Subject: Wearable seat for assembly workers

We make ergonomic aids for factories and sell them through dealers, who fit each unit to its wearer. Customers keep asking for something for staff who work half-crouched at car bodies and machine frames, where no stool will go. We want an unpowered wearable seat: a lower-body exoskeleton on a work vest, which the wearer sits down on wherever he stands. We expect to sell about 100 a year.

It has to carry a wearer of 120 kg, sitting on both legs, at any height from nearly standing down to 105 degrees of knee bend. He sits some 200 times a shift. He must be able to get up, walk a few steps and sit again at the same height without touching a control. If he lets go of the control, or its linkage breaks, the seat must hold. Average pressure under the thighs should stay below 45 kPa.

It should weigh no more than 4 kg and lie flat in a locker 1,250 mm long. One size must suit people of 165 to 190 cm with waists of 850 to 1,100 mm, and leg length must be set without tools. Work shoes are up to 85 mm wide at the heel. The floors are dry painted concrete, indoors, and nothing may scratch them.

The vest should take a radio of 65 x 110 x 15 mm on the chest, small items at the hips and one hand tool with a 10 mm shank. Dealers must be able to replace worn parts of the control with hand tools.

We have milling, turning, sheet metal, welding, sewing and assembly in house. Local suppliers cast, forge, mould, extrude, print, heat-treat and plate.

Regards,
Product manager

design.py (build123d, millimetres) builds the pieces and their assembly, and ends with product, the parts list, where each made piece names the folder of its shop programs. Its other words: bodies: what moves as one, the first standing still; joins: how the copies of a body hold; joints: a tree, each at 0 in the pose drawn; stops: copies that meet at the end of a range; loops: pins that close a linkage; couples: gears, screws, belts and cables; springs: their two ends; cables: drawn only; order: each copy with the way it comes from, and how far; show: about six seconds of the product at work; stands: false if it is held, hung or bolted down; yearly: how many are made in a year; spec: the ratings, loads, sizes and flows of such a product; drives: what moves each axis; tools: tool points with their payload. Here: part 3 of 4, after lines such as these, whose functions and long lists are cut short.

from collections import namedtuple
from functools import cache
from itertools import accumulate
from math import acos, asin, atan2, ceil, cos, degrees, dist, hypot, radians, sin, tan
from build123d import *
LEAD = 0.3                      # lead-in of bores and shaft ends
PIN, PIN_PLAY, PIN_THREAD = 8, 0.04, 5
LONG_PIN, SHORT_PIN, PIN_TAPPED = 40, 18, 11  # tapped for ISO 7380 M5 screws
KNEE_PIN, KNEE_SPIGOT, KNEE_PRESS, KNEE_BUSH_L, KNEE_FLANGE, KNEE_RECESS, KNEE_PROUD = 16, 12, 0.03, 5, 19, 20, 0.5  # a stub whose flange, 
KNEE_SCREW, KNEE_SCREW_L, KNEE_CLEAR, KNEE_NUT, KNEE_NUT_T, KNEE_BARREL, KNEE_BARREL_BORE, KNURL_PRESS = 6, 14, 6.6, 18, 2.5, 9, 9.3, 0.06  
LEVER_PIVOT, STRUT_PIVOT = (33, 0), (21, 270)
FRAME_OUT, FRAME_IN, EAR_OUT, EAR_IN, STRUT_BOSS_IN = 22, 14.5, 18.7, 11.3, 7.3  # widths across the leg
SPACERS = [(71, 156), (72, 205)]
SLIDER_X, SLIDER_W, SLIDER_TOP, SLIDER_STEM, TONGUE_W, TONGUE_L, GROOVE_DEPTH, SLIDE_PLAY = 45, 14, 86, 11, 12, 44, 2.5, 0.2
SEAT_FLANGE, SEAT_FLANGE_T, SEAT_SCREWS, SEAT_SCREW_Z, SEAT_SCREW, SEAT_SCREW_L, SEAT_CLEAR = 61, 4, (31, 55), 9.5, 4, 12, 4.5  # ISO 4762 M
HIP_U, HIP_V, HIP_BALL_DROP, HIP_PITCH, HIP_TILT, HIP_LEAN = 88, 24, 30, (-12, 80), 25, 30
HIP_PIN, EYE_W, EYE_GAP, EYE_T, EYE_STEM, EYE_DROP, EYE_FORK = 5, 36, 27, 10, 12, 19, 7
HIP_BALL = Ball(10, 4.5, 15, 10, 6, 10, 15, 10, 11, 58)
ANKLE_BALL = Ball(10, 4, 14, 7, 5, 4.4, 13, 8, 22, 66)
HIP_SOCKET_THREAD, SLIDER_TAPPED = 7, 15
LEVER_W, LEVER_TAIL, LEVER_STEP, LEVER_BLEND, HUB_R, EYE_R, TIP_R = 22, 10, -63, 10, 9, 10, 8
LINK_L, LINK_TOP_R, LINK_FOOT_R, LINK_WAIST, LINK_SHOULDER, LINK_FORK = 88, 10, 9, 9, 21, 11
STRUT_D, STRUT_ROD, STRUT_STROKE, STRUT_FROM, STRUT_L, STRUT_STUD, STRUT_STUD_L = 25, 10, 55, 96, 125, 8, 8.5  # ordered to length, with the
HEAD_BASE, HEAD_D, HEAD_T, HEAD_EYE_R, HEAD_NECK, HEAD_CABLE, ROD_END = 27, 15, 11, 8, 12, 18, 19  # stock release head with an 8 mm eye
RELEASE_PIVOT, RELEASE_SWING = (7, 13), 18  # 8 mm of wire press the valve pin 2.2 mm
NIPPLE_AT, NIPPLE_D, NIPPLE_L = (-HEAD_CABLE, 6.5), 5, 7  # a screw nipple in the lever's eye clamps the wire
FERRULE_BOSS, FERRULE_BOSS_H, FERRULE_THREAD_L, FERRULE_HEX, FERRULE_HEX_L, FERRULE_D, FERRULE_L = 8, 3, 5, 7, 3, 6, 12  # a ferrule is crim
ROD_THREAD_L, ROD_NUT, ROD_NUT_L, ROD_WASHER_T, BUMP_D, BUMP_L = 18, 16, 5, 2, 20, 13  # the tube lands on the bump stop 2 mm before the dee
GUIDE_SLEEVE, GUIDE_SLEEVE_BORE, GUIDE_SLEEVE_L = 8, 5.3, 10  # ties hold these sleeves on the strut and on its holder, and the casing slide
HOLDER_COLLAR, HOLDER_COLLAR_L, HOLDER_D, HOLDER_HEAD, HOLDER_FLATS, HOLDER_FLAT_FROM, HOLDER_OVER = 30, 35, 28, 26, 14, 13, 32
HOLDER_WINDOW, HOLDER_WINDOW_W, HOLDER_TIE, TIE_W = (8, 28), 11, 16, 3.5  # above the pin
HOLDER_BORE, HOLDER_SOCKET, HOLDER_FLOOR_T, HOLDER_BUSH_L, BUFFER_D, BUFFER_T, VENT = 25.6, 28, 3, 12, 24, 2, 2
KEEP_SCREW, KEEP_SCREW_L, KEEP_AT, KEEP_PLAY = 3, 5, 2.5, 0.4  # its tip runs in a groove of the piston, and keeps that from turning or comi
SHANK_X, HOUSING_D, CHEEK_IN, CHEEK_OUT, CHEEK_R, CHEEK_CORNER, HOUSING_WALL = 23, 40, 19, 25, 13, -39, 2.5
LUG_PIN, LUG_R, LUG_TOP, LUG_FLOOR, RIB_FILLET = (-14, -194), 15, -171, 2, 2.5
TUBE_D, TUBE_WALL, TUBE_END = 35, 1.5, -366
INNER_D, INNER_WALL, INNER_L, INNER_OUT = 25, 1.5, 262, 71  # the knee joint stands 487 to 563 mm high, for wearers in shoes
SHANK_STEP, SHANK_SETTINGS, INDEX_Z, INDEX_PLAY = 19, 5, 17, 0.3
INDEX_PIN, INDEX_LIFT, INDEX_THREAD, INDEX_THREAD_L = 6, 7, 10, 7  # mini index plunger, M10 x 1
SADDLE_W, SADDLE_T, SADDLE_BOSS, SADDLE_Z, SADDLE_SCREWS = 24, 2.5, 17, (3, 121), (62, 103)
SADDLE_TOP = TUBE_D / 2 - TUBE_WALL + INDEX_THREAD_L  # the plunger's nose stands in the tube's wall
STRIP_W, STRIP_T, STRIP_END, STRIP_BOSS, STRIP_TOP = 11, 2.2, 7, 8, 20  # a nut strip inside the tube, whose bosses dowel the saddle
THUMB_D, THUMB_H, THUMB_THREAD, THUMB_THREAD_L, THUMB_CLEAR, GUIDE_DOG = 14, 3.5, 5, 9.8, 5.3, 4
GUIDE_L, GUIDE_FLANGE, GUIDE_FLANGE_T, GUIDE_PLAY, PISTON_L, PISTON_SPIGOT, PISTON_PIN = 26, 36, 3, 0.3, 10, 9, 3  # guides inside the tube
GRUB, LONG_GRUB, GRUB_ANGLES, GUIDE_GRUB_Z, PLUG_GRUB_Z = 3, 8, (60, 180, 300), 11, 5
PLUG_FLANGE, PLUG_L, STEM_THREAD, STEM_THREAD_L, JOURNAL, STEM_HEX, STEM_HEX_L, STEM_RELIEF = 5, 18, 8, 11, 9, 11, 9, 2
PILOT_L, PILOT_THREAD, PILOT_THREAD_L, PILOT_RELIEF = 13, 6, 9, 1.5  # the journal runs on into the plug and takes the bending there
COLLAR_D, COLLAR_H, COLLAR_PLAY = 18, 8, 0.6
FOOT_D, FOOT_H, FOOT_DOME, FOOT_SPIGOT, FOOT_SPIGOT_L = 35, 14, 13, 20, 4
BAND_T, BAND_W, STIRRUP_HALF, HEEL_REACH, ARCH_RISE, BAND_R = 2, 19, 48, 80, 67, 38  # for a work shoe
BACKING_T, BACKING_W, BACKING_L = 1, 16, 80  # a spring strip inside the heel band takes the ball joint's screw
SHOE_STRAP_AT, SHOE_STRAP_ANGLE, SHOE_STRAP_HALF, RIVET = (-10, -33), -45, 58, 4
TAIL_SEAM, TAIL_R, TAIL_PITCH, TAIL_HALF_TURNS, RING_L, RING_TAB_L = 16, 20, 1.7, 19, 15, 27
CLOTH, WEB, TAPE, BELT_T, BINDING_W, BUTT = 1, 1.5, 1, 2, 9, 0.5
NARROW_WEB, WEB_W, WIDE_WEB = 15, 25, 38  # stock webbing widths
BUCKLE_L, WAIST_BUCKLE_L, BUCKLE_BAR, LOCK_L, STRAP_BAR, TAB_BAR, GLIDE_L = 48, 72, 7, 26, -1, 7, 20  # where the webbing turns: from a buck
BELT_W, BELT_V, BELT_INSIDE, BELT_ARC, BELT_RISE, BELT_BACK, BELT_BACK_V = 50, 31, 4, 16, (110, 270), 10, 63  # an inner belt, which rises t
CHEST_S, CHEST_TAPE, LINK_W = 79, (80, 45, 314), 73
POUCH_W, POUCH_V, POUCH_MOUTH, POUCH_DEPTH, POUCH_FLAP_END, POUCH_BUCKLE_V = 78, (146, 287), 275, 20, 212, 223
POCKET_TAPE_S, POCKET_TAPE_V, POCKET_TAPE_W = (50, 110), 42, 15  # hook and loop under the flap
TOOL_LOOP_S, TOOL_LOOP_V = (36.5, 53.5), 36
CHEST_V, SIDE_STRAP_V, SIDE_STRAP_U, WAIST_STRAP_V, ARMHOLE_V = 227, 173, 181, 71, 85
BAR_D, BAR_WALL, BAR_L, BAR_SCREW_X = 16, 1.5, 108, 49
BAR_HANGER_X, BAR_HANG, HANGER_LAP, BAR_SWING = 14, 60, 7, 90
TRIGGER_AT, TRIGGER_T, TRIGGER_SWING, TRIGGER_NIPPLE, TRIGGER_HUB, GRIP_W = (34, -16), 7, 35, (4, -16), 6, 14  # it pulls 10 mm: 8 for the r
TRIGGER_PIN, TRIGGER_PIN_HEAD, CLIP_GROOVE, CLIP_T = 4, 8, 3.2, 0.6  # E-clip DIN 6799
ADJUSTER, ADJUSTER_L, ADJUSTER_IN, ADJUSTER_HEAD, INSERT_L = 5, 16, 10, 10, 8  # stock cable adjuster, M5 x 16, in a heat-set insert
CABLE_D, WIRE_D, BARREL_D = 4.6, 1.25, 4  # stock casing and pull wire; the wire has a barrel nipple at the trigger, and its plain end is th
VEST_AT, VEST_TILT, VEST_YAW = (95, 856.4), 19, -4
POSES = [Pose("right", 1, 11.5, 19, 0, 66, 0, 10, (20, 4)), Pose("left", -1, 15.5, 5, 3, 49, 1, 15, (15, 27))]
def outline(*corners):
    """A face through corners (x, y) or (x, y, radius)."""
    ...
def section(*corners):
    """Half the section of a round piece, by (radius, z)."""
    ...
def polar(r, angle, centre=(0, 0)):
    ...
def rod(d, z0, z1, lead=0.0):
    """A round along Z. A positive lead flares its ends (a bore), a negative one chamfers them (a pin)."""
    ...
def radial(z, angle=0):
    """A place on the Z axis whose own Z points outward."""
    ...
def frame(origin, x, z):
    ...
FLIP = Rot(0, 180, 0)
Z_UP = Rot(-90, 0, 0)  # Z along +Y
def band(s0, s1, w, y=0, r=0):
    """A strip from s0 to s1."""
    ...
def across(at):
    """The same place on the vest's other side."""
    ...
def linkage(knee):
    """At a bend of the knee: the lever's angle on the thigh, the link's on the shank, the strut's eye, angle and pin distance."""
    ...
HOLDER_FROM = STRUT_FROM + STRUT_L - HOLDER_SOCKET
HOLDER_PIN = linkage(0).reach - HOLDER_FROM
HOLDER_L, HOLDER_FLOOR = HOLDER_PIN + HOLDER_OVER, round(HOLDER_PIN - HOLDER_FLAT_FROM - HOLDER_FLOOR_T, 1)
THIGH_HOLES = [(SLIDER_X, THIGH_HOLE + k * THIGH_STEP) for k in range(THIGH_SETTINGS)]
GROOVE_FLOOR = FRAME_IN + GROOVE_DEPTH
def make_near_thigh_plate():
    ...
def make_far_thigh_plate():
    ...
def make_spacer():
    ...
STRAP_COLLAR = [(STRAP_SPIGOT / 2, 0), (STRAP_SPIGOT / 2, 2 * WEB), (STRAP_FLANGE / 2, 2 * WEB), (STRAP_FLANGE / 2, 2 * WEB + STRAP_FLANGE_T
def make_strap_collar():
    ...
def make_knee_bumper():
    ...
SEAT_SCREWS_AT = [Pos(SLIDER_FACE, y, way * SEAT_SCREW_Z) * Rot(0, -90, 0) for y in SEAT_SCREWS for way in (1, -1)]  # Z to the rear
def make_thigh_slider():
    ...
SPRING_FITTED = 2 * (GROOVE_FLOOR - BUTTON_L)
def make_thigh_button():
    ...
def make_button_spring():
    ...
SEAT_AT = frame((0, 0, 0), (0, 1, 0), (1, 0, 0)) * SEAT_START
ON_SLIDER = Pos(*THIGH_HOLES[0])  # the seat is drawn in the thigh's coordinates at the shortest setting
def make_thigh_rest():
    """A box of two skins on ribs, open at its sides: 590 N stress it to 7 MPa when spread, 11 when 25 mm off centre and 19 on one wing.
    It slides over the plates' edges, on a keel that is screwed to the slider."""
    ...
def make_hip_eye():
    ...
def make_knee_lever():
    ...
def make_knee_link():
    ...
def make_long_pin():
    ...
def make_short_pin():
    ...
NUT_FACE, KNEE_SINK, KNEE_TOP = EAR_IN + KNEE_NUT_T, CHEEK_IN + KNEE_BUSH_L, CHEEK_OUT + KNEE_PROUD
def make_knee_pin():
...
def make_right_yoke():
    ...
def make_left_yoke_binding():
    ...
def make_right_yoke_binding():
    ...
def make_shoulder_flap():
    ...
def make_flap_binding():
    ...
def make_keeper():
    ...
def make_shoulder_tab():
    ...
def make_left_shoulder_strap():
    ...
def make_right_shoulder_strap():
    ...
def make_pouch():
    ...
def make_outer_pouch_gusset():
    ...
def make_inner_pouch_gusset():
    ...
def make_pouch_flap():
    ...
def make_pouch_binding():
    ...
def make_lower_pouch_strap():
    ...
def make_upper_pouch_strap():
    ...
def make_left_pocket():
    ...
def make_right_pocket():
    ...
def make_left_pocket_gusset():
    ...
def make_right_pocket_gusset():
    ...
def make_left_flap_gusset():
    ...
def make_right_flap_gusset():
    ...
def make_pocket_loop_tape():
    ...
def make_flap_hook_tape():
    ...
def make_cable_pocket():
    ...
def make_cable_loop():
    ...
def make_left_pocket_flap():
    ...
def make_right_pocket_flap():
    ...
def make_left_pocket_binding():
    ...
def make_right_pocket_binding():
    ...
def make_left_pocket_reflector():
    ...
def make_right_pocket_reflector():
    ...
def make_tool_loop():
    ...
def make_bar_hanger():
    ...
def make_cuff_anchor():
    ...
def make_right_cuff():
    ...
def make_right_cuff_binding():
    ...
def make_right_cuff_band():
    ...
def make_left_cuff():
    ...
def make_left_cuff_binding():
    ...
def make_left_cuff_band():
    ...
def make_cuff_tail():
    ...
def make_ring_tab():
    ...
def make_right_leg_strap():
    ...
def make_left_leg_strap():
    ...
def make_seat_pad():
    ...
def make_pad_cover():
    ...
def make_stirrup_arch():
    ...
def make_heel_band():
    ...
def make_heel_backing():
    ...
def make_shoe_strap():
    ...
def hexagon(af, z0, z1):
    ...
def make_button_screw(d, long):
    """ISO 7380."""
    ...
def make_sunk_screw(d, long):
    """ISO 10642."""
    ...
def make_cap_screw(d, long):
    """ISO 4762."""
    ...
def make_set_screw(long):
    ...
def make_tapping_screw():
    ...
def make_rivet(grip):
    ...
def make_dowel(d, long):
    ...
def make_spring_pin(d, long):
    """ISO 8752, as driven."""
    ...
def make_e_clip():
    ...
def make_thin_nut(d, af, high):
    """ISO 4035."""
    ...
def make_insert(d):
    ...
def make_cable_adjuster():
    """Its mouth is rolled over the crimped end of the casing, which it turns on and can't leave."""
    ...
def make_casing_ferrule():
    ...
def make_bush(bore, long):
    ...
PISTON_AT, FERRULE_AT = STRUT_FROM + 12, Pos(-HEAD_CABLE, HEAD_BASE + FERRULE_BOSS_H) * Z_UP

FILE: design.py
@cache
def make_strut_tube():
    top = STRUT_FROM + STRUT_L
    with BuildPart() as part:
        add([rod(STRUT_D, STRUT_FROM, top, -0.8), rod(STRUT_STUD, top, top + STRUT_STUD_L)])
        with Locations(*[(0, 0, STRUT_FROM + z) for z in (4, 13)]):
            Torus(STRUT_D / 2 + 0.3, 0.8, mode=Mode.SUBTRACT)
        add([rod(STRUT_ROD + 0.06, STRUT_FROM, PISTON_AT), rod(20.06, PISTON_AT, PISTON_AT + 8 + STRUT_STROKE)], mode=Mode.SUBTRACT)
    return part.part

@cache
def make_strut_rod():
    with BuildPart() as part:
        add([rod(STRUT_ROD, ROD_END, PISTON_AT), rod(20, PISTON_AT, PISTON_AT + 8)])
    return part.part


@cache
def make_release_head():
    with BuildPart() as part:
        add(Z_UP * rod(HEAD_D, HEAD_NECK, HEAD_BASE))
        with BuildSketch():
            Circle(HEAD_EYE_R)
            add(band(-HEAD_D / 2 + 0.5, HEAD_D / 2 - 0.5, HEAD_NECK + 1, (HEAD_NECK + 1) / 2))
        extrude(amount=HEAD_T / 2, both=True)
        extrude(band(-HEAD_CABLE - 4, 0, 2.5, HEAD_BASE - 1.25), amount=4.5, both=True)
        extrude(band(-HEAD_D, HEAD_D, 10, ROD_END - 5), amount=1.6, both=True, mode=Mode.SUBTRACT)
        add([rod(PIN + 0.06, -HEAD_T, HEAD_T), Z_UP * rod(STRUT_ROD, ROD_END, HEAD_BASE)], mode=Mode.SUBTRACT)
        with Locations(FERRULE_AT):
            add(rod(FERRULE_BOSS, -FERRULE_BOSS_H, 0))
            add(rod(ADJUSTER, -FERRULE_BOSS_H - 2.5, 0), mode=Mode.SUBTRACT)
        add(Pos(*RELEASE_PIVOT) * rod(2.5, -3, 3))
    return part.part


@cache
def make_release_lever():
    with BuildPart() as part:
        with BuildSketch():
            add(outline((7, 15.4), (-1, 15.4), (-HEAD_CABLE - 4, 11.5), (-HEAD_CABLE - 4, 5.5), (-7, 9.6), (7, 10.6)))
            with Locations(RELEASE_PIVOT):
                Circle(2.4)
                Circle(1.28, mode=Mode.SUBTRACT)
            with Locations(NIPPLE_AT):
                Circle(NIPPLE_D / 2 + 1.2)
                Circle(NIPPLE_D / 2, mode=Mode.SUBTRACT)
        extrude(amount=1.5, both=True)
        extrude(band(-2 * HEAD_CABLE, 3 - HEAD_CABLE, 2 * HEAD_BASE), amount=0.7, both=True, mode=Mode.SUBTRACT)
    return part.part


@cache
def make_nipple(d, long):
    with BuildPart() as part:
        add(rod(d, -long / 2, long / 2, -LEAD))
        add(Z_UP * rod(WIRE_D + 0.1, -d, d), mode=Mode.SUBTRACT)
    return part.part


@cache
def make_screw_nipple():
    """Its head and nut stand on both sides of the release lever."""
    with BuildPart() as part:
        add([make_nipple(NIPPLE_D, NIPPLE_L), *[side * hexagon(NIPPLE_D + 1, 1.6, NIPPLE_L / 2) for side in (Location(), FLIP)]])
    return part.part


@cache
def make_ring(d, bore, long):
    with BuildPart() as part:
        add(rod(d, 0, long))
        Hole(bore / 2)
    return part.part


SLEEVE_X, TIE_AT, UPPER_SLEEVE_X = -(STRUT_D + GUIDE_SLEEVE) / 2, HOLDER_FROM - 12, -(HOLDER_HEAD + GUIDE_SLEEVE) / 2


@cache
def make_cable_tie():
    with BuildPart() as part:
        for grow, mode in ((1, Mode.ADD), (0, Mode.SUBTRACT)):
            with BuildSketch():
                Circle(STRUT_D / 2 + grow)
                with Locations((SLEEVE_X, 0)):
                    Circle(GUIDE_SLEEVE / 2 + grow)
                add(band(SLEEVE_X, 0, GUIDE_SLEEVE + 2 * grow))
            extrude(amount=TIE_W, mode=mode)
        extrude(band(SLEEVE_X - 10, SLEEVE_X - GUIDE_SLEEVE / 2 - 0.5, 1), amount=TIE_W)
    return part.part


@cache
def make_holder_tie():
    """It goes through the holder's window, round the rear rail and the sleeve."""
    with BuildPart() as part:
        for grow, mode in ((1, Mode.ADD), (0, Mode.SUBTRACT)):
            half, neck = HOLDER_FLATS / 2 + grow, polar(GUIDE_SLEEVE / 2 + grow, 115, (UPPER_SLEEVE_X, 0))
            side = [neck, (2 - HOLDER_HEAD / 2 - grow / 2, half), (grow - HOLDER_WINDOW_W / 2, half)]
            with BuildSketch():
                add(outline(*side, *[(x, -y) for x, y in reversed(side)]))
                with Locations((UPPER_SLEEVE_X, 0)):
                    Circle(GUIDE_SLEEVE / 2 + grow)
            extrude(amount=TIE_W, mode=mode)
    return part.part


@cache
def make_ball_stud(ball):
    with BuildPart() as part:
        Sphere(ball.d / 2)
        add([rod(ball.neck, -ball.reach, 0), hexagon(ball.collar, -ball.reach, 3 - ball.reach), rod(ball.thread, -ball.reach - ball.length, -ball.reach)])
    return part.part


@cache
def make_ball_socket(ball, male):
    with BuildPart() as part:
        Sphere(ball.shell / 2)
        add(rod(ball.shank, 0, ball.rise))
        add(rod(ball.thread, ball.rise, ball.rise + HIP_SOCKET_THREAD) if male else rod(ball.thread, ball.rise - 10, ball.rise), mode=Mode.ADD if male else Mode.SUBTRACT)
        Sphere(ball.d / 2 + 0.03, mode=Mode.SUBTRACT)
        lip = polar(ball.d / 2, ball.mouth - 90)
        revolve(section((0, 0), lip, polar(ball.shell, -15, lip), (0, -2 * ball.shell)), Axis.Z, mode=Mode.SUBTRACT)
    return part.part


@cache
def make_plunger_body():
    with BuildPart() as part:
        add([rod(INDEX_THREAD, -INDEX_THREAD_L, 0), hexagon(12, 0, 5)])
        add([rod(INDEX_PIN + 0.06, -INDEX_THREAD_L, 5), rod(7.6, -5, INDEX_LIFT - 3)], mode=Mode.SUBTRACT)
    return part.part


@cache
def make_plunger_knob():
    with BuildPart() as part:
        revolve(section((0, 15), (11, 14, 3), (11, 8.5, 1), (6.5, 7.5), (6.5, 5), (0, 5)), Axis.Z)
        add([rod(INDEX_PIN, -INDEX_THREAD_L - INDEX_LIFT, 6, -LEAD), rod(7.5, -5, -3)])
    return part.part


@cache
def make_buckle(web, long, thick):
    wide, high, body = web + 6, 4 * thick + 2, long / 2 - BUCKLE_BAR - 2 * thick - 0.6
    with BuildPart() as part:
        extrude(band(-long / 2, long / 2, wide, r=3), amount=high)
        fillet(part.edges().group_by(Axis.Z)[-1], 1.4)
        for way in (1, -1):
            extrude(band(*sorted((way * body, way * long)), web + 1), amount=high, mode=Mode.SUBTRACT)
            for x in (long / 2 - BUCKLE_BAR, long / 2 - thick):
                add(Pos(way * x, 0, 2 * thick) * Z_UP * rod(2 * thick, -web / 2 - 1, web / 2 + 1))
            with BuildSketch():
                with Locations((0, way * wide / 2)):
                    Ellipse(body - 2, wide / 4.5)
            extrude(amount=high, mode=Mode.SUBTRACT)
            extrude(Pos(0, way * (wide / 2 - 3.5), 2) * Rot(0, 0, way * 12) * band(0.5 - body, body - 6, 4, r=1.8), amount=4, dir=(0, 0, 1))
        with Locations((1.2 - body, 0, high)):
            Box(0.6, wide, 2, mode=Mode.SUBTRACT)
    return part.part


@cache
def make_ladder_lock():
    with BuildPart() as part:
        with BuildSketch(Plane.XY.offset(WEB)):
            RectangleRounded(LOCK_L, WEB_W + 7, 3.5)
            RectangleRounded(LOCK_L - 6, WEB_W + 1, 1, mode=Mode.SUBTRACT)
        extrude(amount=3 * WEB + 2)
        extrude(band(-LOCK_L, LOCK_L, WEB_W + 1), amount=4 * WEB, mode=Mode.SUBTRACT)
        for x in (STRAP_BAR, TAB_BAR):
            add(Pos(x, 0, 2 * WEB) * Z_UP * rod(2 * WEB, -WEB_W / 2 - 1, WEB_W / 2 + 1))
    return part.part


@cache
def make_cuff_ring():
    with BuildPart() as part:
        for x in (0, RING_L):
            add(Pos(x, 0) * Z_UP * rod(2 * WEB, -WIDE_WEB / 2 - 2, WIDE_WEB / 2 + 2))
        for way in (1, -1):
            extrude(band(-2, RING_L + 2, 3.5, way * (WIDE_WEB / 2 + 2.5), r=1.5), amount=2, both=True)
    return part.part


@cache
def make_strap_slider(plies):
    with BuildPart() as part:
        with BuildSketch(Plane.XY.offset(plies)):
            RectangleRounded(GLIDE_L, WEB_W + 7, 3.5)
            with GridLocations(8.5, 0, 2, 1):
                RectangleRounded(5, WEB_W + 1, 1, mode=Mode.SUBTRACT)
        extrude(amount=2.2)
        with Locations((0, 0, (plies - 2) / 2)):
            Box(3.5, WEB_W + 7, plies + 2)
        with Locations((0, 0, plies / 2)):
            Box(4, WEB_W + 1, plies, mode=Mode.SUBTRACT)
    return part.part


# ======== Places
VEST = Rot(90, 0, 0) * Pos(*VEST_AT) * Rot(0, 0, VEST_TILT) * Rot(0, VEST_YAW, 0)
FOOT_DROP = PLUG_FLANGE + JOURNAL_L + STEM_HEX_L


class Leg:

    def __init__(self, number, pose):
        bars = linkage(pose.knee)
        self.number, self.pose, self.name = number, pose, pose.name
        self.hip = VEST * frame((-pose.side * HIP_U, HIP_V, 0), (0, 0, 1), (-1, 0, 0))
        self.ball = VEST * Pos(-pose.side * HIP_U, HIP_V - HIP_BALL_DROP)
        self.slider = self.ball * Rot(0, 0, pose.spread) * Rot(0, pose.swivel, 0) * Pos(0, -HIP_BALL.reach - SLIDER_TOP)
        self.thigh = self.slider * Pos(*THIGH_HOLES[pose.thigh]).inverse()
        self.lever = self.thigh * Pos(*LEVER_PIVOT) * Rot(0, 0, bars.lever)
        self.head = self.thigh * Pos(*bars.eye) * Rot(0, 0, bars.strut)
        self.squeeze = linkage(0).reach - bars.reach
        self.strut = self.head * Z_UP * Pos(0, 0, -self.squeeze)
        self.pivot = self.head * Pos(0, bars.reach)
        self.holder = self.strut * Pos(0, 0, HOLDER_FROM)
        self.sleeves = [self.strut * Pos(SLEEVE_X, 0, TIE_AT - 6), self.holder * Pos(UPPER_SLEEVE_X, 0, HOLDER_PIN + HOLDER_TIE - 3)]
        self.seat = self.slider * ON_SLIDER.inverse()
        self.shank = self.thigh * Rot(0, 0, -pose.knee)
        self.link = self.shank * Pos(*LUG_PIN) * Rot(0, 0, bars.link)
        self.tube = self.shank * frame((SHANK_X, TUBE_END, 0), (0, 0, pose.side), (0, 1, 0))
        self.inner = self.tube * Pos(0, 0, -INNER_OUT - SHANK_STEP * pose.shank)
        self.plunger = self.tube * radial(INDEX_Z) * Pos(0, 0, SADDLE_TOP)
        self.collar = self.inner * Pos(0, 0, -PLUG_FLANGE - JOURNAL_L / 2) * Rot(0, 0, pose.collar - 90 * pose.side)
        self.stud = self.collar * radial(0) * Pos(0, 0, COLLAR_D / 2 + ANKLE_BALL.reach)
        self.stirrup = Pos(self.stud.position) * Rot(90, 0, 0) * Rot(0, pose.stirrup[0], 0) * Rot(0, 0, pose.stirrup[1]) * Pos(-HEEL_REACH - ANKLE_BALL.rise, 0)
        self.socket = self.stirrup * Pos(HEEL_REACH + ANKLE_BALL.rise, 0) * Rot(0, -90, 0)

    def copies(self, piece, count=1):
        """The names of this leg's copies of a piece."""
        return [f"{piece}-{(self.number - 1) * count + k + 1}" for k in range(count)]

    def __getitem__(self, piece):
        return self.copies(piece)[0]


RIGHT, LEFT = LEGS = [Leg(k + 1, pose) for k, pose in enumerate(POSES)]
SIDES = (Location(), FLIP)
GRIPS = [BAR, BAR * Rot(0, 0, 180)]
SHOULDER_LOCKS = [VEST * LEFT_LOCK_AT, VEST * across(RIGHT_LOCK_AT)]


def pair(at):
    """A place on the vest's left and the same on its right."""
    return [VEST * at, VEST * across(at)]


def pin_screws(at, long):
    return [at * side * Pos(0, 0, long / 2) for side in SIDES]


if __name__ == "__main__":
    assembly = Compound(children=[
        VEST * FRONT_AT * make_vest_back(),  # Vest back-1
        VEST * FRONT_AT * make_back_binding(),  # Back binding-1
        VEST * FRONT_AT * make_hem_binding(),  # Hem binding-1
        VEST * BELT_AT * make_belt(),  # Belt-1
        VEST * WAIST_AT * make_back_pad(),  # Back pad-1
        VEST * WAIST_AT * make_hitch_patch(),  # Hitch patch-1
        *[at * make_belt_loop() for at in pair(BELT_LOOP_AT)],  # Belt loop
        *[at * make_hip_strap() for at in reversed(pair(HIP_STRAP_AT))],  # Hip strap
        *[at * make_strap_slider(2 * (WEB + neck)) for at in reversed(pair(GLIDE_AT))],  # Hip slider
        VEST * FRONT_AT * make_left_front(),  # Left front-1
        VEST * across(FRONT_AT) * make_right_front(),  # Right front-1
        VEST * FRONT_AT * make_left_front_binding(),  # Left front binding-1
        VEST * across(FRONT_AT) * make_right_front_binding(),  # Right front binding-1
        VEST * FRONT_AT * make_left_armhole_binding(),  # Left armhole binding-1
        VEST * across(FRONT_AT) * make_right_armhole_binding(),  # Right armhole binding-1
        VEST * Pos(0, CHEST_V) * LEFT_CHEST_AT * make_left_chest_strap(),  # Left chest strap-1
        VEST * across(Pos(0, CHEST_V) * RIGHT_CHEST_AT) * make_right_chest_strap(),  # Right chest strap-1
        *[at * make_chest_reflector() for at in pair(FRONT_AT * Pos(0, CHEST_TAPE[2]))],  # Chest reflector
        *[at * make_waist_strap() for at in pair(Pos(0, WAIST_STRAP_V) * WAIST_STRAP_AT)],  # Waist strap
        *[at * make_waist_tab() for at in pair(Pos(0, WAIST_STRAP_V) * WAIST_TAB_AT)],  # Waist tab
        *[at * make_side_strap() for at in pair(Pos(0, SIDE_STRAP_V) * SIDE_STRAP_AT)],  # Side strap
        VEST * HEM_AT * make_hem_strap(),  # Hem strap-1
        *[at * make_elastic() for at in pair(CHEST * ELASTIC_AT)],  # Elastic
        VEST * SHOULDER * YOKE_AT * make_left_yoke(),  # Left yoke-1
        VEST * across(SHOULDER * YOKE_AT) * make_right_yoke(),  # Right yoke-1
        VEST * SHOULDER * YOKE_AT * make_left_yoke_binding(),  # Left yoke binding-1
        VEST * across(SHOULDER * YOKE_AT) * make_right_yoke_binding(),  # Right yoke binding-1
        *[at * make_shoulder_flap() for at in pair(SHOULDER * YOKE_AT)],  # Shoulder flap
        *[at * make_flap_binding() for at in pair(SHOULDER * YOKE_AT)],  # Flap binding
        *[at * make_keeper() for at in pair(SHOULDER * YOKE_AT * Pos(0, -5))],  # Keeper
        *[at * SHOULDER_TAB_AT * make_shoulder_tab() for at in SHOULDER_LOCKS],  # Shoulder tab
        SHOULDER_LOCKS[0] * YOKE_RUN_AT * make_left_shoulder_strap(),  # Left shoulder strap-1
        SHOULDER_LOCKS[1] * YOKE_RUN_AT * make_right_shoulder_strap(),  # Right shoulder strap-1
        VEST * POUCH_BASE * POUCH_AT * make_pouch(),  # Pouch-1
        VEST * POUCH_BASE * Pos(0, POUCH_W / 2) * Rot(90, 0, 0) * make_outer_pouch_gusset(),  # Outer pouch gusset-1
        VEST * POUCH_BASE * Pos(0, -POUCH_W / 2) * Rot(0, 0, 180) * Rot(90, 0, 0) * make_inner_pouch_gusset(),  # Inner pouch gusset-1
        VEST * POUCH_BASE * POUCH_FLAP_AT * make_pouch_flap(),  # Pouch flap-1
        VEST * POUCH_BASE * POUCH_FLAP_AT * make_pouch_binding(),  # Pouch binding-1
        VEST * POUCH_BASE * LOWER_POUCH_STRAP_AT * make_lower_pouch_strap(),  # Lower pouch strap-1
        VEST * POUCH_BASE * UPPER_POUCH_STRAP_AT * make_upper_pouch_strap(),  # Upper pouch strap-1
        VEST * POCKET_AT * make_left_pocket(),  # Left pocket-1
        VEST * across(POCKET_AT) * make_right_pocket(),  # Right pocket-1
        VEST * POCKET_FLOOR_AT * make_left_pocket_gusset(),  # Left pocket gusset-1
        VEST * POCKET_FLOOR_AT * make_right_pocket_gusset(),  # Right pocket gusset-1
        VEST * BELLY_AT * make_left_pocket_flap(),  # Left pocket flap-1
        VEST * across(BELLY_AT) * make_right_pocket_flap(),  # Right pocket flap-1
        VEST * FLAP_ROOF_AT * make_left_flap_gusset(),  # Left flap gusset-1
        VEST * FLAP_ROOF_AT * make_right_flap_gusset(),  # Right flap gusset-1
        VEST * BELLY_AT * make_left_pocket_binding(),  # Left pocket binding-1
        VEST * across(BELLY_AT) * make_right_pocket_binding(),  # Right pocket binding-1
        VEST * BELLY_AT * make_left_pocket_reflector(),  # Left pocket reflector-1
        VEST * across(BELLY_AT) * make_right_pocket_reflector(),  # Right pocket reflector-1
        *[at * make_pocket_loop_tape() for at in pair(Pos(0, POCKET_TAPE_V) * BELLY_AT)],  # Pocket loop tape
        *[at * make_flap_hook_tape() for at in pair(Pos(0, POCKET_TAPE_V) * BELLY_AT)],  # Flap hook tape
        *[at * make_cable_pocket() for at in pair(CABLE_POCKET_AT)],  # Cable pocket
        *[VEST * at * CABLE_LOOP_START * make_cable_loop() for at in CABLE_LOOPS],  # Cable loop
        *[leg.stirrup * SHOE_LOOP * radial(0) * Pos(0, 0, SHOE_STRAP_HALF) * make_buckle(WEB_W, BUCKLE_L, WEB) for leg in LEGS],  # Buckle
        VEST * FRONT_AT * Pos(0, CHEST_V, BOUND - 0.45) * make_buckle(WEB_W, BUCKLE_L, WEB),  # Buckle-3
        VEST * POUCH_BASE * Pos(POUCH_BUCKLE_V, 0, POUCH_TOP) * make_buckle(WEB_W, BUCKLE_L, WEB),  # Buckle-4
        VEST * WAIST_AT * Pos(0, BELT_V, -4 * BELT_T - 1.25) * make_buckle(BELT_W, WAIST_BUCKLE_L, BELT_T),  # Waist buckle-1
        *[at * make_ladder_lock() for at in (*SHOULDER_LOCKS, *pair(Pos(0, WAIST_STRAP_V) * WAIST_LOCK_AT))],  # Ladder lock
        VEST * HEM_AT * Pos(11, 0) * make_strap_slider(WEB),  # Strap slider-1
        VEST * across(Pos(0, TOOL_LOOP_V) * TOOL_LOOP_AT) * make_tool_loop(),  # Tool loop-1
        VEST * BAR_HANGER_AT * make_bar_hanger(),  # Bar hanger-1
        VEST * BAR * make_control_bar(),  # Control bar-1
        VEST * BAR * Pos(BAR_HANGER_X, 0, BAR_D / 2) * make_rivet(BAR_D + WEB),  # Hanger rivet-1
        *[VEST * grip * make_trigger_housing() for grip in GRIPS],  # Trigger housing
        *[VEST * grip * make_bar_clamp() for grip in GRIPS],  # Bar clamp
        *[VEST * grip * Pos(*TRIGGER_AT) * make_trigger() for grip in GRIPS],  # Trigger
        *[VEST * grip * Pos(*TRIGGER_AT) * Pos(*TRIGGER_NIPPLE) * Rot(0, 0, 90) * make_nipple(BARREL_D, TRIGGER_T) for grip in GRIPS],  # Barrel nipple
        *[VEST * grip * Pos(*TRIGGER_AT, GRIP_W / 2) * make_trigger_pin() for grip in GRIPS],  # Trigger pin
        *[VEST * grip * Pos(*TRIGGER_AT, GRIP_W / 2 + CLIP_AT - CLIP_T - 0.05) * make_e_clip() for grip in GRIPS],  # Trigger clip
        *[VEST * grip * ADJUSTER_AT * Pos(0, 0, ADJUSTER_L - ADJUSTER_IN) * make_cable_adjuster() for grip in GRIPS],  # Cable adjuster
        *[VEST * grip * ADJUSTER_AT * make_thin_nut(ADJUSTER, 8, 2.5) for grip in GRIPS],  # Adjuster nut
        *[VEST * grip * ADJUSTER_AT * make_insert(ADJUSTER) for grip in GRIPS],  # Adjuster insert
        *[VEST * grip * make_bar_plug() for grip in GRIPS],  # Bar plug
        *[VEST * grip * Pos(BAR_SCREW_X, BAR_D / 2 + 2.5) * Z_UP * make_tapping_screw() for grip in GRIPS],  # Bar screw
        *[leg.hip * Rot(0, 90, 0) * make_hip_eye() for leg in LEGS],  # Hip eye
        *[leg.hip * make_spring_pin(HIP_PIN, EYE_W) for leg in LEGS],  # Hip pin
        *[leg.ball * Z_UP * make_ball_socket(HIP_BALL, True) for leg in LEGS],  # Hip socket
        *[leg.slider * Pos(0, SLIDER_TOP + HIP_BALL.reach) * Z_UP * make_ball_stud(HIP_BALL) for leg in LEGS],  # Hip stud
        *[leg.slider * make_thigh_slider() for leg in LEGS],  # Thigh slider
        *[at * make_thigh_button() for leg in LEGS for at in pin_screws(leg.slider, 2 * GROOVE_FLOOR)],  # Thigh button
        *[leg.slider * Pos(0, 0, -SPRING_FITTED / 2) * make_button_spring() for leg in LEGS],  # Button spring
        *[leg.thigh * make_near_thigh_plate() for leg in LEGS],  # Near thigh plate
        *[leg.thigh * make_far_thigh_plate() for leg in LEGS],  # Far thigh plate
        *[leg.thigh * Pos(*p) * make_spacer() for leg in LEGS for p in SPACERS],  # Spacer
        *[at * make_sunk_screw(4, 12) for leg in LEGS for p in SPACERS[1:] for at in pin_screws(leg.thigh * Pos(*p), 2 * FRAME_OUT - 0.24)],  # Frame screw
        *[at * make_strap_collar() for leg in LEGS for at in pin_screws(leg.thigh * Pos(*SPACERS[0]), 2 * FRAME_OUT)],  # Strap collar
        *[at * make_button_screw(4, 16) for leg in LEGS for at in pin_screws(leg.thigh * Pos(*SPACERS[0]), 2 * (FRAME_OUT + STRAP_COLLAR[-1][1]))],  # Strap screw
        *[leg.thigh * Pos(*LEVER_PIVOT) * side * Pos(0, 0, FRAME_OUT) * make_knee_bumper() for leg in LEGS for side in SIDES],  # Knee bumper
        *[leg.seat * make_thigh_rest() for leg in LEGS],  # Thigh rest
        *[leg.seat * SEAT_AT * make_seat_pad() for leg in LEGS],  # Seat pad
        *[leg.seat * SEAT_AT * make_pad_cover() for leg in LEGS],  # Pad cover
        *[leg.slider * at * make_insert(SEAT_SCREW) for leg in LEGS for at in SEAT_SCREWS_AT],  # Seat insert
        *[leg.slider * at * Pos(0, 0, SEAT_FLANGE_T) * make_cap_screw(SEAT_SCREW, SEAT_SCREW_L) for leg in LEGS for at in SEAT_SCREWS_AT],  # Seat screw
        *[leg.thigh * ANCHOR_AT * make_cuff_anchor() for leg in LEGS],  # Cuff anchor
        RIGHT.thigh * RIGHT_CUFF_AT * make_right_cuff(),  # Right cuff-1
        RIGHT.thigh * RIGHT_CUFF_AT * make_right_cuff_binding(),  # Right cuff binding-1
        RIGHT.thigh * RIGHT_CUFF_AT * make_right_cuff_band(),  # Right cuff band-1
        RIGHT.thigh * RIGHT_LEG_STRAP_AT * make_right_leg_strap(),  # Right leg strap-1
        LEFT.thigh * LEFT_CUFF_AT * make_left_cuff(),  # Left cuff-1
        LEFT.thigh * LEFT_CUFF_AT * make_left_cuff_binding(),  # Left cuff binding-1
        LEFT.thigh * LEFT_CUFF_AT * make_left_cuff_band(),  # Left cuff band-1
        LEFT.thigh * LEFT_LEG_STRAP_AT * make_left_leg_strap(),  # Left leg strap-1
        *[leg.thigh * at * make_cuff_tail() for leg, at in zip(LEGS, TAILS_AT)],  # Cuff tail
        *[leg.thigh * RING_TAB_AT * make_ring_tab() for leg in LEGS],  # Ring tab
        *[leg.thigh * RING_TAB_AT * Pos(RING_TAB_L, 0, 2 * WEB) * make_cuff_ring() for leg in LEGS],  # Cuff ring
        *[leg.thigh * Pos(*p) * make_long_pin() for leg in LEGS for p in (LEVER_PIVOT, STRUT_PIVOT)],  # Long pin
        *[at * make_short_pin() for leg in LEGS for at in (leg.link * Pos(0, LINK_L), leg.link)],  # Short pin

        *[at * make_button_screw(5, 8) for leg in LEGS for pin in ((leg.lever, LONG_PIN), (leg.thigh * Pos(*STRUT_PIVOT), LONG_PIN), (leg.link * Pos(0, LINK_L), SHORT_PIN), (leg.link, SHORT_PIN)) for at in pin_screws(*pin)],  # Pin screw
        *[leg.lever * make_knee_lever() for leg in LEGS],  # Knee lever
        *[at * make_bush(PIN, LEVER_TAIL) for leg in LEGS for at in pin_screws(leg.lever, LEVER_W - LEVER_TAIL)],  # Lever bush
        *[leg.head * Pos(0, 0, -LEVER_W / 2) * make_dowel(PIN, LEVER_W) for leg in LEGS],  # Eye pin
        *[leg.link * make_knee_link() for leg in LEGS],  # Knee link
        *[at * make_bush(PIN, LEVER_TAIL) for leg in LEGS for at in (leg.link * Pos(0, LINK_L), leg.link)],  # Link bush
        *[leg.head * make_release_head() for leg in LEGS],  # Release head
        *[leg.head * make_release_lever() for leg in LEGS],  # Release lever
        *[leg.head * Pos(*NIPPLE_AT) * make_screw_nipple() for leg in LEGS],  # Screw nipple
        *[leg.head * Z_UP * Pos(0, 0, HEAD_BASE) * make_thin_nut(STRUT_ROD, ROD_NUT, ROD_NUT_L) for leg in LEGS],  # Rod nut
        *[leg.head * Z_UP * Pos(0, 0, HEAD_BASE + ROD_NUT_L) * make_ring(BUMP_D, STRUT_ROD + 0.5, ROD_WASHER_T) for leg in LEGS],  # Rod washer
        *[leg.head * Z_UP * Pos(0, 0, HEAD_BASE + ROD_NUT_L + ROD_WASHER_T) * make_ring(BUMP_D, STRUT_ROD - 0.2, BUMP_L) for leg in LEGS],  # Bump stop
        *[leg.head * Z_UP * make_strut_rod() for leg in LEGS],  # Strut rod
        *[leg.strut * make_strut_tube() for leg in LEGS],  # Strut tube
        *[leg.holder * Pos(0, 0, HOLDER_SOCKET) * make_slide_piston() for leg in LEGS],  # Slide piston
        *[leg.holder * make_strut_holder() for leg in LEGS],  # Strut holder
        *[leg.holder * Pos(0, 0, HOLDER_FLOOR - BUFFER_T) * make_strut_buffer() for leg in LEGS],  # Strut buffer
        *[leg.holder * KEEP * Pos(0, 0, HOLDER_COLLAR / 2) * make_button_screw(KEEP_SCREW, KEEP_SCREW_L) for leg in LEGS],  # Keep screw
        *[leg.pivot * make_bush(PIN, HOLDER_BUSH_L) for leg in LEGS],  # Holder bush
        *[leg.head * FERRULE_AT * make_casing_ferrule() for leg in LEGS],  # Casing ferrule
        *[leg.strut * Pos(0, 0, TIE_AT) * make_cable_tie() for leg in LEGS],  # Cable tie
        *[leg.holder * Pos(0, 0, HOLDER_PIN + HOLDER_TIE) * make_holder_tie() for leg in LEGS],  # Holder tie
        *[at * make_ring(GUIDE_SLEEVE, GUIDE_SLEEVE_BORE, GUIDE_SLEEVE_L) for leg in LEGS for at in leg.sleeves],  # Cable guide
        *[leg.shank * make_shank_housing() for leg in LEGS],  # Shank housing
        *[at * make_bush(KNEE_PIN, KNEE_BUSH_L) for leg in LEGS for at in pin_screws(leg.shank, CHEEK_IN + KNEE_SINK)],  # Knee bush
        *[leg.thigh * side * make_knee_pin() for leg in LEGS for side in SIDES],  # Knee pin
        *[leg.thigh * side * make_knee_nut() for leg in LEGS for side in SIDES],  # Knee nut
        *[at * make_button_screw(KNEE_SCREW, KNEE_SCREW_L) for leg in LEGS for at in pin_screws(leg.thigh, 2 * KNEE_TOP)],  # Knee screw
        *[leg.tube * make_lower_tube() for leg in LEGS],  # Lower tube
        *[leg.tube * make_saddle() for leg in LEGS],  # Saddle
        *[leg.tube * make_nut_strip() for leg in LEGS],  # Nut strip
        *[leg.tube * radial(SADDLE_SCREWS[0]) * Pos(0, 0, SADDLE_TOP) * make_saddle_screw() for leg in LEGS],  # Saddle screw
        *[leg.tube * radial(SADDLE_SCREWS[1]) * Pos(0, 0, SADDLE_TOP) * make_guide_screw() for leg in LEGS],  # Guide screw
        *[leg.plunger * make_plunger_body() for leg in LEGS],  # Plunger body
        *[leg.plunger * make_plunger_knob() for leg in LEGS],  # Plunger knob
        *[leg.tube * make_guide_bush() for leg in LEGS],  # Guide bush
        *[leg.tube * radial(GUIDE_GRUB_Z, a) * Pos(0, 0, TUBE_D / 2) * make_set_screw(GRUB_L) for leg in LEGS for a in GRUB_ANGLES],  # Bush set screw
        *[leg.inner * make_inner_tube() for leg in LEGS],  # Inner tube
        *[leg.inner * Pos(0, 0, INNER_L) * FLIP * make_guide_piston() for leg in LEGS],  # Guide piston
        *[leg.inner * radial(INNER_L - PISTON_SPIGOT / 2, 90) * make_spring_pin(PISTON_PIN, INNER_D + 1) for leg in LEGS],  # Piston pin
        *[leg.inner * make_foot_plug() for leg in LEGS],  # Foot plug
        *[leg.inner * radial(PLUG_GRUB_Z, a) * Pos(0, 0, JOURNAL_R + LONG_GRUB) * make_set_screw(LONG_GRUB) for leg in LEGS for a in GRUB_ANGLES],  # Plug set screw
        *[leg.inner * Pos(0, 0, -PLUG_FLANGE) * make_foot_stem() for leg in LEGS],  # Foot stem
        *[leg.inner * Pos(0, 0, -FOOT_DROP) * make_foot() for leg in LEGS],  # Foot
        *[leg.inner * Pos(0, 0, -FOOT_DROP - FOOT_H) * make_sole() for leg in LEGS],  # Sole
        *[leg.collar * make_stirrup_collar() for leg in LEGS],  # Stirrup collar
        *[leg.stud * make_ball_stud(ANKLE_BALL) for leg in LEGS],  # Ankle stud
        *[leg.socket * make_ball_socket(ANKLE_BALL, False) for leg in LEGS],  # Ankle socket
        *[leg.socket * Pos(0, 0, ANKLE_BALL.rise + BAND_T + BACKING_T) * make_button_screw(ANKLE_BALL.thread, 10) for leg in LEGS],  # Heel screw
        *[leg.stirrup * HEEL_AT * make_heel_band() for leg in LEGS],  # Heel band
        *[leg.stirrup * HEEL_AT * make_heel_backing() for leg in LEGS],  # Heel backing
        *[leg.stirrup * UPWARD * ARCH_AT * make_stirrup_arch() for leg in LEGS],  # Stirrup arch
        *[at * make_rivet(2 * BAND_T) for leg in LEGS for at in pin_screws(leg.stirrup, 2 * (HEEL_HALF + BAND_T))],  # Heel rivet
        *[leg.stirrup * SHOE_LOOP * SHOE_STRAP_START * make_shoe_strap() for leg in LEGS],  # Shoe strap
        *[at * make_rivet(BAND_T + WEB) for leg in LEGS for at in pin_screws(leg.stirrup * SHOE_LOOP, 2 * (HEEL_HALF + WEB))],  # Strap rivet
    ])

# ======== The product
AL, AL_HARD, STAINLESS, ALLOY, ACETAL = "aluminium 6061-T6", "aluminium 7075-T6", "stainless steel 303", "alloy steel 42CrMo4", "acetal (POM)"
BLACK, BRIGHT, PLASTIC, NYLON, WEBBING, REFLECTIVE = "black anodised", "aluminium", "#1b1b1e plastic", "#222226 fabric", "#303034 fabric", "#e6e8ee fabric"
MADE = [
    (AL_HARD, BLACK, "Near thigh plate, Far thigh plate, Knee lever, Knee link, Hip eye, Nut strip, Thigh slider"),
    (AL, BLACK, "Shank housing, Lower tube, Saddle, Foot, Spacer, Strap collar"),
    (AL, BRIGHT, "Strut holder, Inner tube, Foot plug, Control bar"),
    (ALLOY, "zinc steel", "Long pin, Short pin, Foot stem"),
    (ALLOY, "blackened steel", "Knee pin, Knee nut"),
    (STAINLESS, "stainless steel", "Guide screw, Saddle screw, Stirrup collar, Thigh button, Trigger pin"),
    ("stainless steel 304", "stainless steel", "Button spring"),
    ("stainless spring steel 301", "blackened steel", "Heel backing"),
    (ACETAL, "white plastic", "Guide bush, Guide piston, Slide piston"),
    ("PA12", PLASTIC, "Thigh rest, Trigger housing, Trigger, Bar clamp, Bar plug"),
    ("ABS", PLASTIC, "Stirrup arch, Heel band"),
    ("rubber NR", "black rubber", "Sole, Knee bumper, Pad cover"),
    ("foam", "black foam", "Seat pad, Back pad"),
    ("fabric", NYLON, "Vest back, Left front, Right front, Elastic, Left yoke, Right yoke, Shoulder flap, Pouch, Outer pouch gusset, Inner pouch gusset, Pouch flap, Left pocket, Right pocket, "
                      "Left pocket gusset, Right pocket gusset, Left pocket flap, Right pocket flap, Left flap gusset, Right flap gusset, Cable pocket, Right cuff, Left cuff, Belt"),
    ("fabric", WEBBING, "Left chest strap, Right chest strap, Waist strap, Hem strap, Side strap, Keeper, Left shoulder strap, Right shoulder strap, Lower pouch strap, Upper pouch strap, Bar hanger, "
                        "Waist tab, Shoulder tab, Belt loop, Hitch patch, Hip strap, Tool loop, Pocket loop tape, Flap hook tape, Cable loop, "
                        "Cuff anchor, Cuff tail, Ring tab, Right cuff band, Left cuff band, Right leg strap, Left leg strap, Shoe strap"),
    ("fabric", REFLECTIVE, "Chest reflector, Left pocket reflector, Right pocket reflector"),
]
pieces = {name: {"folder": name.lower().replace(" ", "_"), "material": material, "finish": finish} for material, finish, names in MADE for name in names.split(", ")}


def thread(male, d, pitch, a, b, at=Location()):
    return {"male": male, "d": d, "pitch": pitch, "from": point(at, 0, 0, a), "to": point(at, 0, 0, b)}


def point(at, *p):
    return [round(v, 4) for v in (at * Pos(*(p or (0, 0, 0)))).position]


def way(at, *p):
    return [round(v, 6) for v in ((at * Pos(*p)).position - at.position).normalized()]


def step(at, *p):
    return [round(v, 4) for v in (at * Pos(*p)).position - at.position]


for name, threads in {
    "Nut strip": [thread(False, THUMB_THREAD, 0.8, STRIP_TOP, STRIP_FACE - STRIP_T, radial(z)) for z in SADDLE_SCREWS],
    "Guide screw": [thread(True, THUMB_THREAD, 0.8, 0, -THUMB_THREAD_L)],
    "Saddle screw": [thread(True, THUMB_THREAD, 0.8, 0, -THUMB_THREAD_L)],
    "Foot plug": [thread(False, PILOT_THREAD, 1, PILOT_L - PLUG_FLANGE, PLUG_L)],
    "Foot stem": [thread(True, PILOT_THREAD, 1, PILOT_L, STEM_TOP), thread(True, STEM_THREAD, 1.25, STEM_FOOT, STEM_FOOT - STEM_THREAD_L)],
    "Foot": [thread(False, STEM_THREAD, 1.25, 0, -FOOT_H - FOOT_SPIGOT_L)],
}.items():
    pieces[name]["threads"] = threads


def unit(name, material, finish, grams, *threads):
    return {"bought": name, "material": material, "finish": finish, "grams": grams, **({"threads": list(threads)} if threads else {})}


GAS_STRUT = "locking gas strut 25/10, stroke 55, 200 N, rigid in compression to 10 kN"
RELEASE, PLUNGER = "cable release head M10x1 with 8 mm eye and screw nipple", "spring index plunger M10x1, pin 6, stroke 7"
HIP_JOINT, ANKLE_JOINT = "wide-angle axial ball joint M6, ball 10, 31 degrees", "wide-angle axial ball joint M5, ball 10, 42 degrees"
dry_bush = lambda bore, long: {"bought": f"dry bush ISO 3547 {bore}x{bore + 2}x{long}, steel-backed PTFE", "material": "phosphor bronze", "finish": "bronze"}
pieces |= {
    "Strut tube": unit(GAS_STRUT, "steel", "#18181a paint", 215, thread(True, STRUT_STUD, 1.25, STRUT_FROM + STRUT_L, STRUT_FROM + STRUT_L + STRUT_STUD_L)),
    "Strut rod": unit(GAS_STRUT, "steel", "#4a4a50 paint", 65, thread(True, STRUT_ROD, 1, ROD_END + ROD_THREAD_L, ROD_END)),
    "Release head": unit(RELEASE, "zinc", "zinc steel", 24, thread(False, STRUT_ROD, 1, HEAD_BASE, ROD_END, Z_UP), thread(False, ADJUSTER, 0.8, 0, -FERRULE_BOSS_H - 2.5, FERRULE_AT)),
    "Release lever": unit(RELEASE, "steel", "zinc steel", 4),
    "Screw nipple": unit(RELEASE, "steel", "zinc steel", 1),
    "Barrel nipple": unit("barrel nipple 4x7 of the pull wire", "zinc", "zinc steel", 0.5),
    "Bump stop": unit("polyurethane bump stop 20x10x13, 95 Shore A", "TPU", "black rubber", 4),
    "Strut buffer": unit("polyurethane buffer disc 24x2, 95 Shore A", "TPU", "black rubber", 1.1),
    "Casing ferrule": unit("threaded crimp ferrule M5 for Bowden casing", "steel", "blackened steel", 2, thread(True, ADJUSTER, 0.8, 0, -FERRULE_THREAD_L)),
    "Cable guide": unit("nylon spacer sleeve 8x5.3x10", "PA6", PLASTIC, 0.3),
    "Plunger body": unit(PLUNGER, "steel", "blackened steel", 7, thread(True, INDEX_THREAD, 1, 0, -INDEX_THREAD_L)),
    "Plunger knob": unit(PLUNGER, "steel", PLASTIC, 9),
    "Hip stud": unit(HIP_JOINT, "steel", "blackened steel", 9, thread(True, HIP_BALL.thread, 1, -HIP_BALL.reach, -HIP_BALL.reach - HIP_BALL.length)),
    "Hip socket": unit(HIP_JOINT, "steel", "blackened steel", 9, thread(True, HIP_BALL.thread, 1, HIP_BALL.rise, HIP_BALL.rise + HIP_SOCKET_THREAD)),
    "Ankle stud": unit(ANKLE_JOINT, "steel", "stainless steel", 6, thread(True, ANKLE_BALL.thread, 0.8, -ANKLE_BALL.reach, -ANKLE_BALL.reach - ANKLE_BALL.length)),
    "Ankle socket": unit(ANKLE_JOINT, "steel", "stainless steel", 9, thread(False, ANKLE_BALL.thread, 0.8, ANKLE_BALL.rise, ANKLE_BALL.rise - 10)),
    "Buckle": unit("side-release clip buckle with ladder bars, for 25 mm webbing", ACETAL, "#35353a plastic", 8),
    "Waist buckle": unit("side-release clip buckle with ladder bars, for 50 mm webbing", ACETAL, "#2a2a2e plastic", 24),
    "Strap slider": unit("tri-glide slider clip for 25 mm webbing", ACETAL, "#3c3c42 plastic", 2),
    "Hip slider": unit("tri-glide slider clip for 25 mm webbing, two plies", ACETAL, "#3c3c42 plastic", 2.5),
    "Ladder lock": unit("ladder lock clip for 25 mm webbing", ACETAL, "#3c3c42 plastic", 3),
    "Cuff ring": unit("rectangular ring for 38 mm webbing", ACETAL, "#3c3c42 plastic", 2),
    "Cable tie": {**unit("cable tie 3.5 mm", "PA6", PLASTIC, 0.4), "flexible": True},
    "Holder tie": {**unit("cable tie 3.5 mm, short", "PA6", PLASTIC, 0.3), "flexible": True},
    "Cable adjuster": unit("captive Bowden cable adjuster M5x16, crimped on the casing", "steel", "blackened steel", 4, thread(True, ADJUSTER, 0.8, 0, -ADJUSTER_L)),
    "Lever bush": dry_bush(PIN, LEVER_TAIL), "Link bush": dry_bush(PIN, LEVER_TAIL), "Knee bush": dry_bush(KNEE_PIN, KNEE_BUSH_L), "Holder bush": dry_bush(PIN, HOLDER_BUSH_L),
    "Eye pin": unit("hardened dowel pin ISO 8734 8x22", "steel", "steel", 8.6),
    "Hip pin": unit("spring pin ISO 8752 5x36", "spring steel", "blackened steel", 3.5),
    "Piston pin": unit("spring pin ISO 8752 3x26", "spring steel", "blackened steel", 0.9),
    # Screws in metal are set with medium thread locker
    "Pin screw": {"bought": "ISO7380 M5x8", "finish": "stainless steel"},
    "Frame screw": {"bought": "ISO10642 M4x12", "finish": "blackened steel"},
    "Strap screw": {"bought": "ISO7380 M4x16", "finish": "blackened steel"},
    "Keep screw": {"bought": "ISO7380 M3x5", "finish": "stainless steel"},
    "Knee screw": {"bought": "ISO7380 M6x14", "finish": "zinc steel"},
    "Seat screw": {"bought": "ISO4762 M4x12", "finish": "blackened steel"},
    "Seat insert": {"bought": "INSERT M4x8"},
    "Rod nut": {"bought": "ISO4035 M10x1"},
    "Rod washer": {"bought": "ISO7089 M10", "finish": "blackened steel"},
    "Heel screw": {"bought": "ISO7380 M5x10"},
    "Bush set screw": {"bought": "ISO4026 M3x4", "finish": "blackened steel"},
    "Plug set screw": {"bought": "ISO4026 M3x8", "finish": "stainless steel"},
    "Adjuster insert": {"bought": "INSERT M5x8"},
    "Adjuster nut": {"bought": "ISO4035 M5", "finish": "blackened steel"},
    "Bar screw": {"bought": "TAPPING 2.9x32", "finish": "blackened steel"},
    "Heel rivet": {"bought": "RIVET 4x4", "finish": "aluminium"},
    "Strap rivet": {"bought": "RIVET 4x3.5", "finish": "blackened steel"},
    "Hanger rivet": {"bought": "RIVET 4x17.5", "finish": "aluminium"},
    "Trigger clip": {"bought": "DIN6799 3.2"},
}
BINDINGS = {"Back": BACK_BINDING, "Hem": HEM_BINDING, "Flap": FLAP_BINDING, "Pouch": POUCH_BINDING,
            **{f"{Side} {name}": tape for Side in ("Left", "Right") for name, tape in
               (("front", LEFT_FRONT_BINDING), ("armhole", LEFT_ARMHOLE_BINDING), ("yoke", LEFT_YOKE_BINDING), ("pocket", LEFT_POCKET_BINDING), ("cuff", LEFT_CUFF_BINDING))}}
for name, tape in BINDINGS.items():  # the sewing machine folds it as it comes off the roll; 330 g a square metre
    wide = 2 * tape.w + tape.panel.thick + 3 * TAPE
    pieces[f"{name} binding"] = unit(f"nylon binding tape {wide} mm, by the metre", "fabric", WEBBING, round(330e-6 * wide * tape.flat.area / (tape.w + TAPE), 1))
bodies, joins, joints, stops, loops, couples, cables, springs, order = {"vest": []}, [], [], [], [], [], [], [], []
BUTTONS = ("near button", "far button")
SPLAY = 4
FORWARD = {f"{leg.name} hip.{name}": value for leg in LEGS for name, value in (("turn", -90 - leg.pose.swivel), ("tilt", 0), ("lean", -leg.pose.spread - SPLAY * leg.pose.side))}


def put(names, at=None, *direction, travel=60):
    names = [names] if isinstance(names, str) else names
    return {"put": names, "from": way(at, *direction), "travel": travel} if at else {"put": names}


def both_sides(names, at, travel=30):
    return [put(name, at, 0, 0, z, travel=travel) for name, z in zip(names, (1, -1))]


def group(name, *steps):
    order.append({"group": name, "steps": list(steps)})
    return "@" + name


def joint(name, kind, on, moves, at, axis, travel=None, **more):
    joints.append({"name": name, "type": kind, "on": on, "moves": moves, "at": point(at), "axis": way(at, *axis), **({"range": travel} if travel else {}), **more})


def sewn(name, *onto, at, direction=(0, 0, 1), travel=60):
    joins.extend([name, other, "sew"] for other in onto)
    return put(name, at, *direction, travel=travel)


def threaded(name, *onto):
    """Webbing that is sewn on and led through its adjuster."""
    return sewn(name, *onto, at=None) | {"in_place": "threaded"}


def taped(name, panel):
    """Binding that is led round a panel's edge as it is sewn."""
    return sewn(name, panel, at=None) | {"in_place": "wound"}
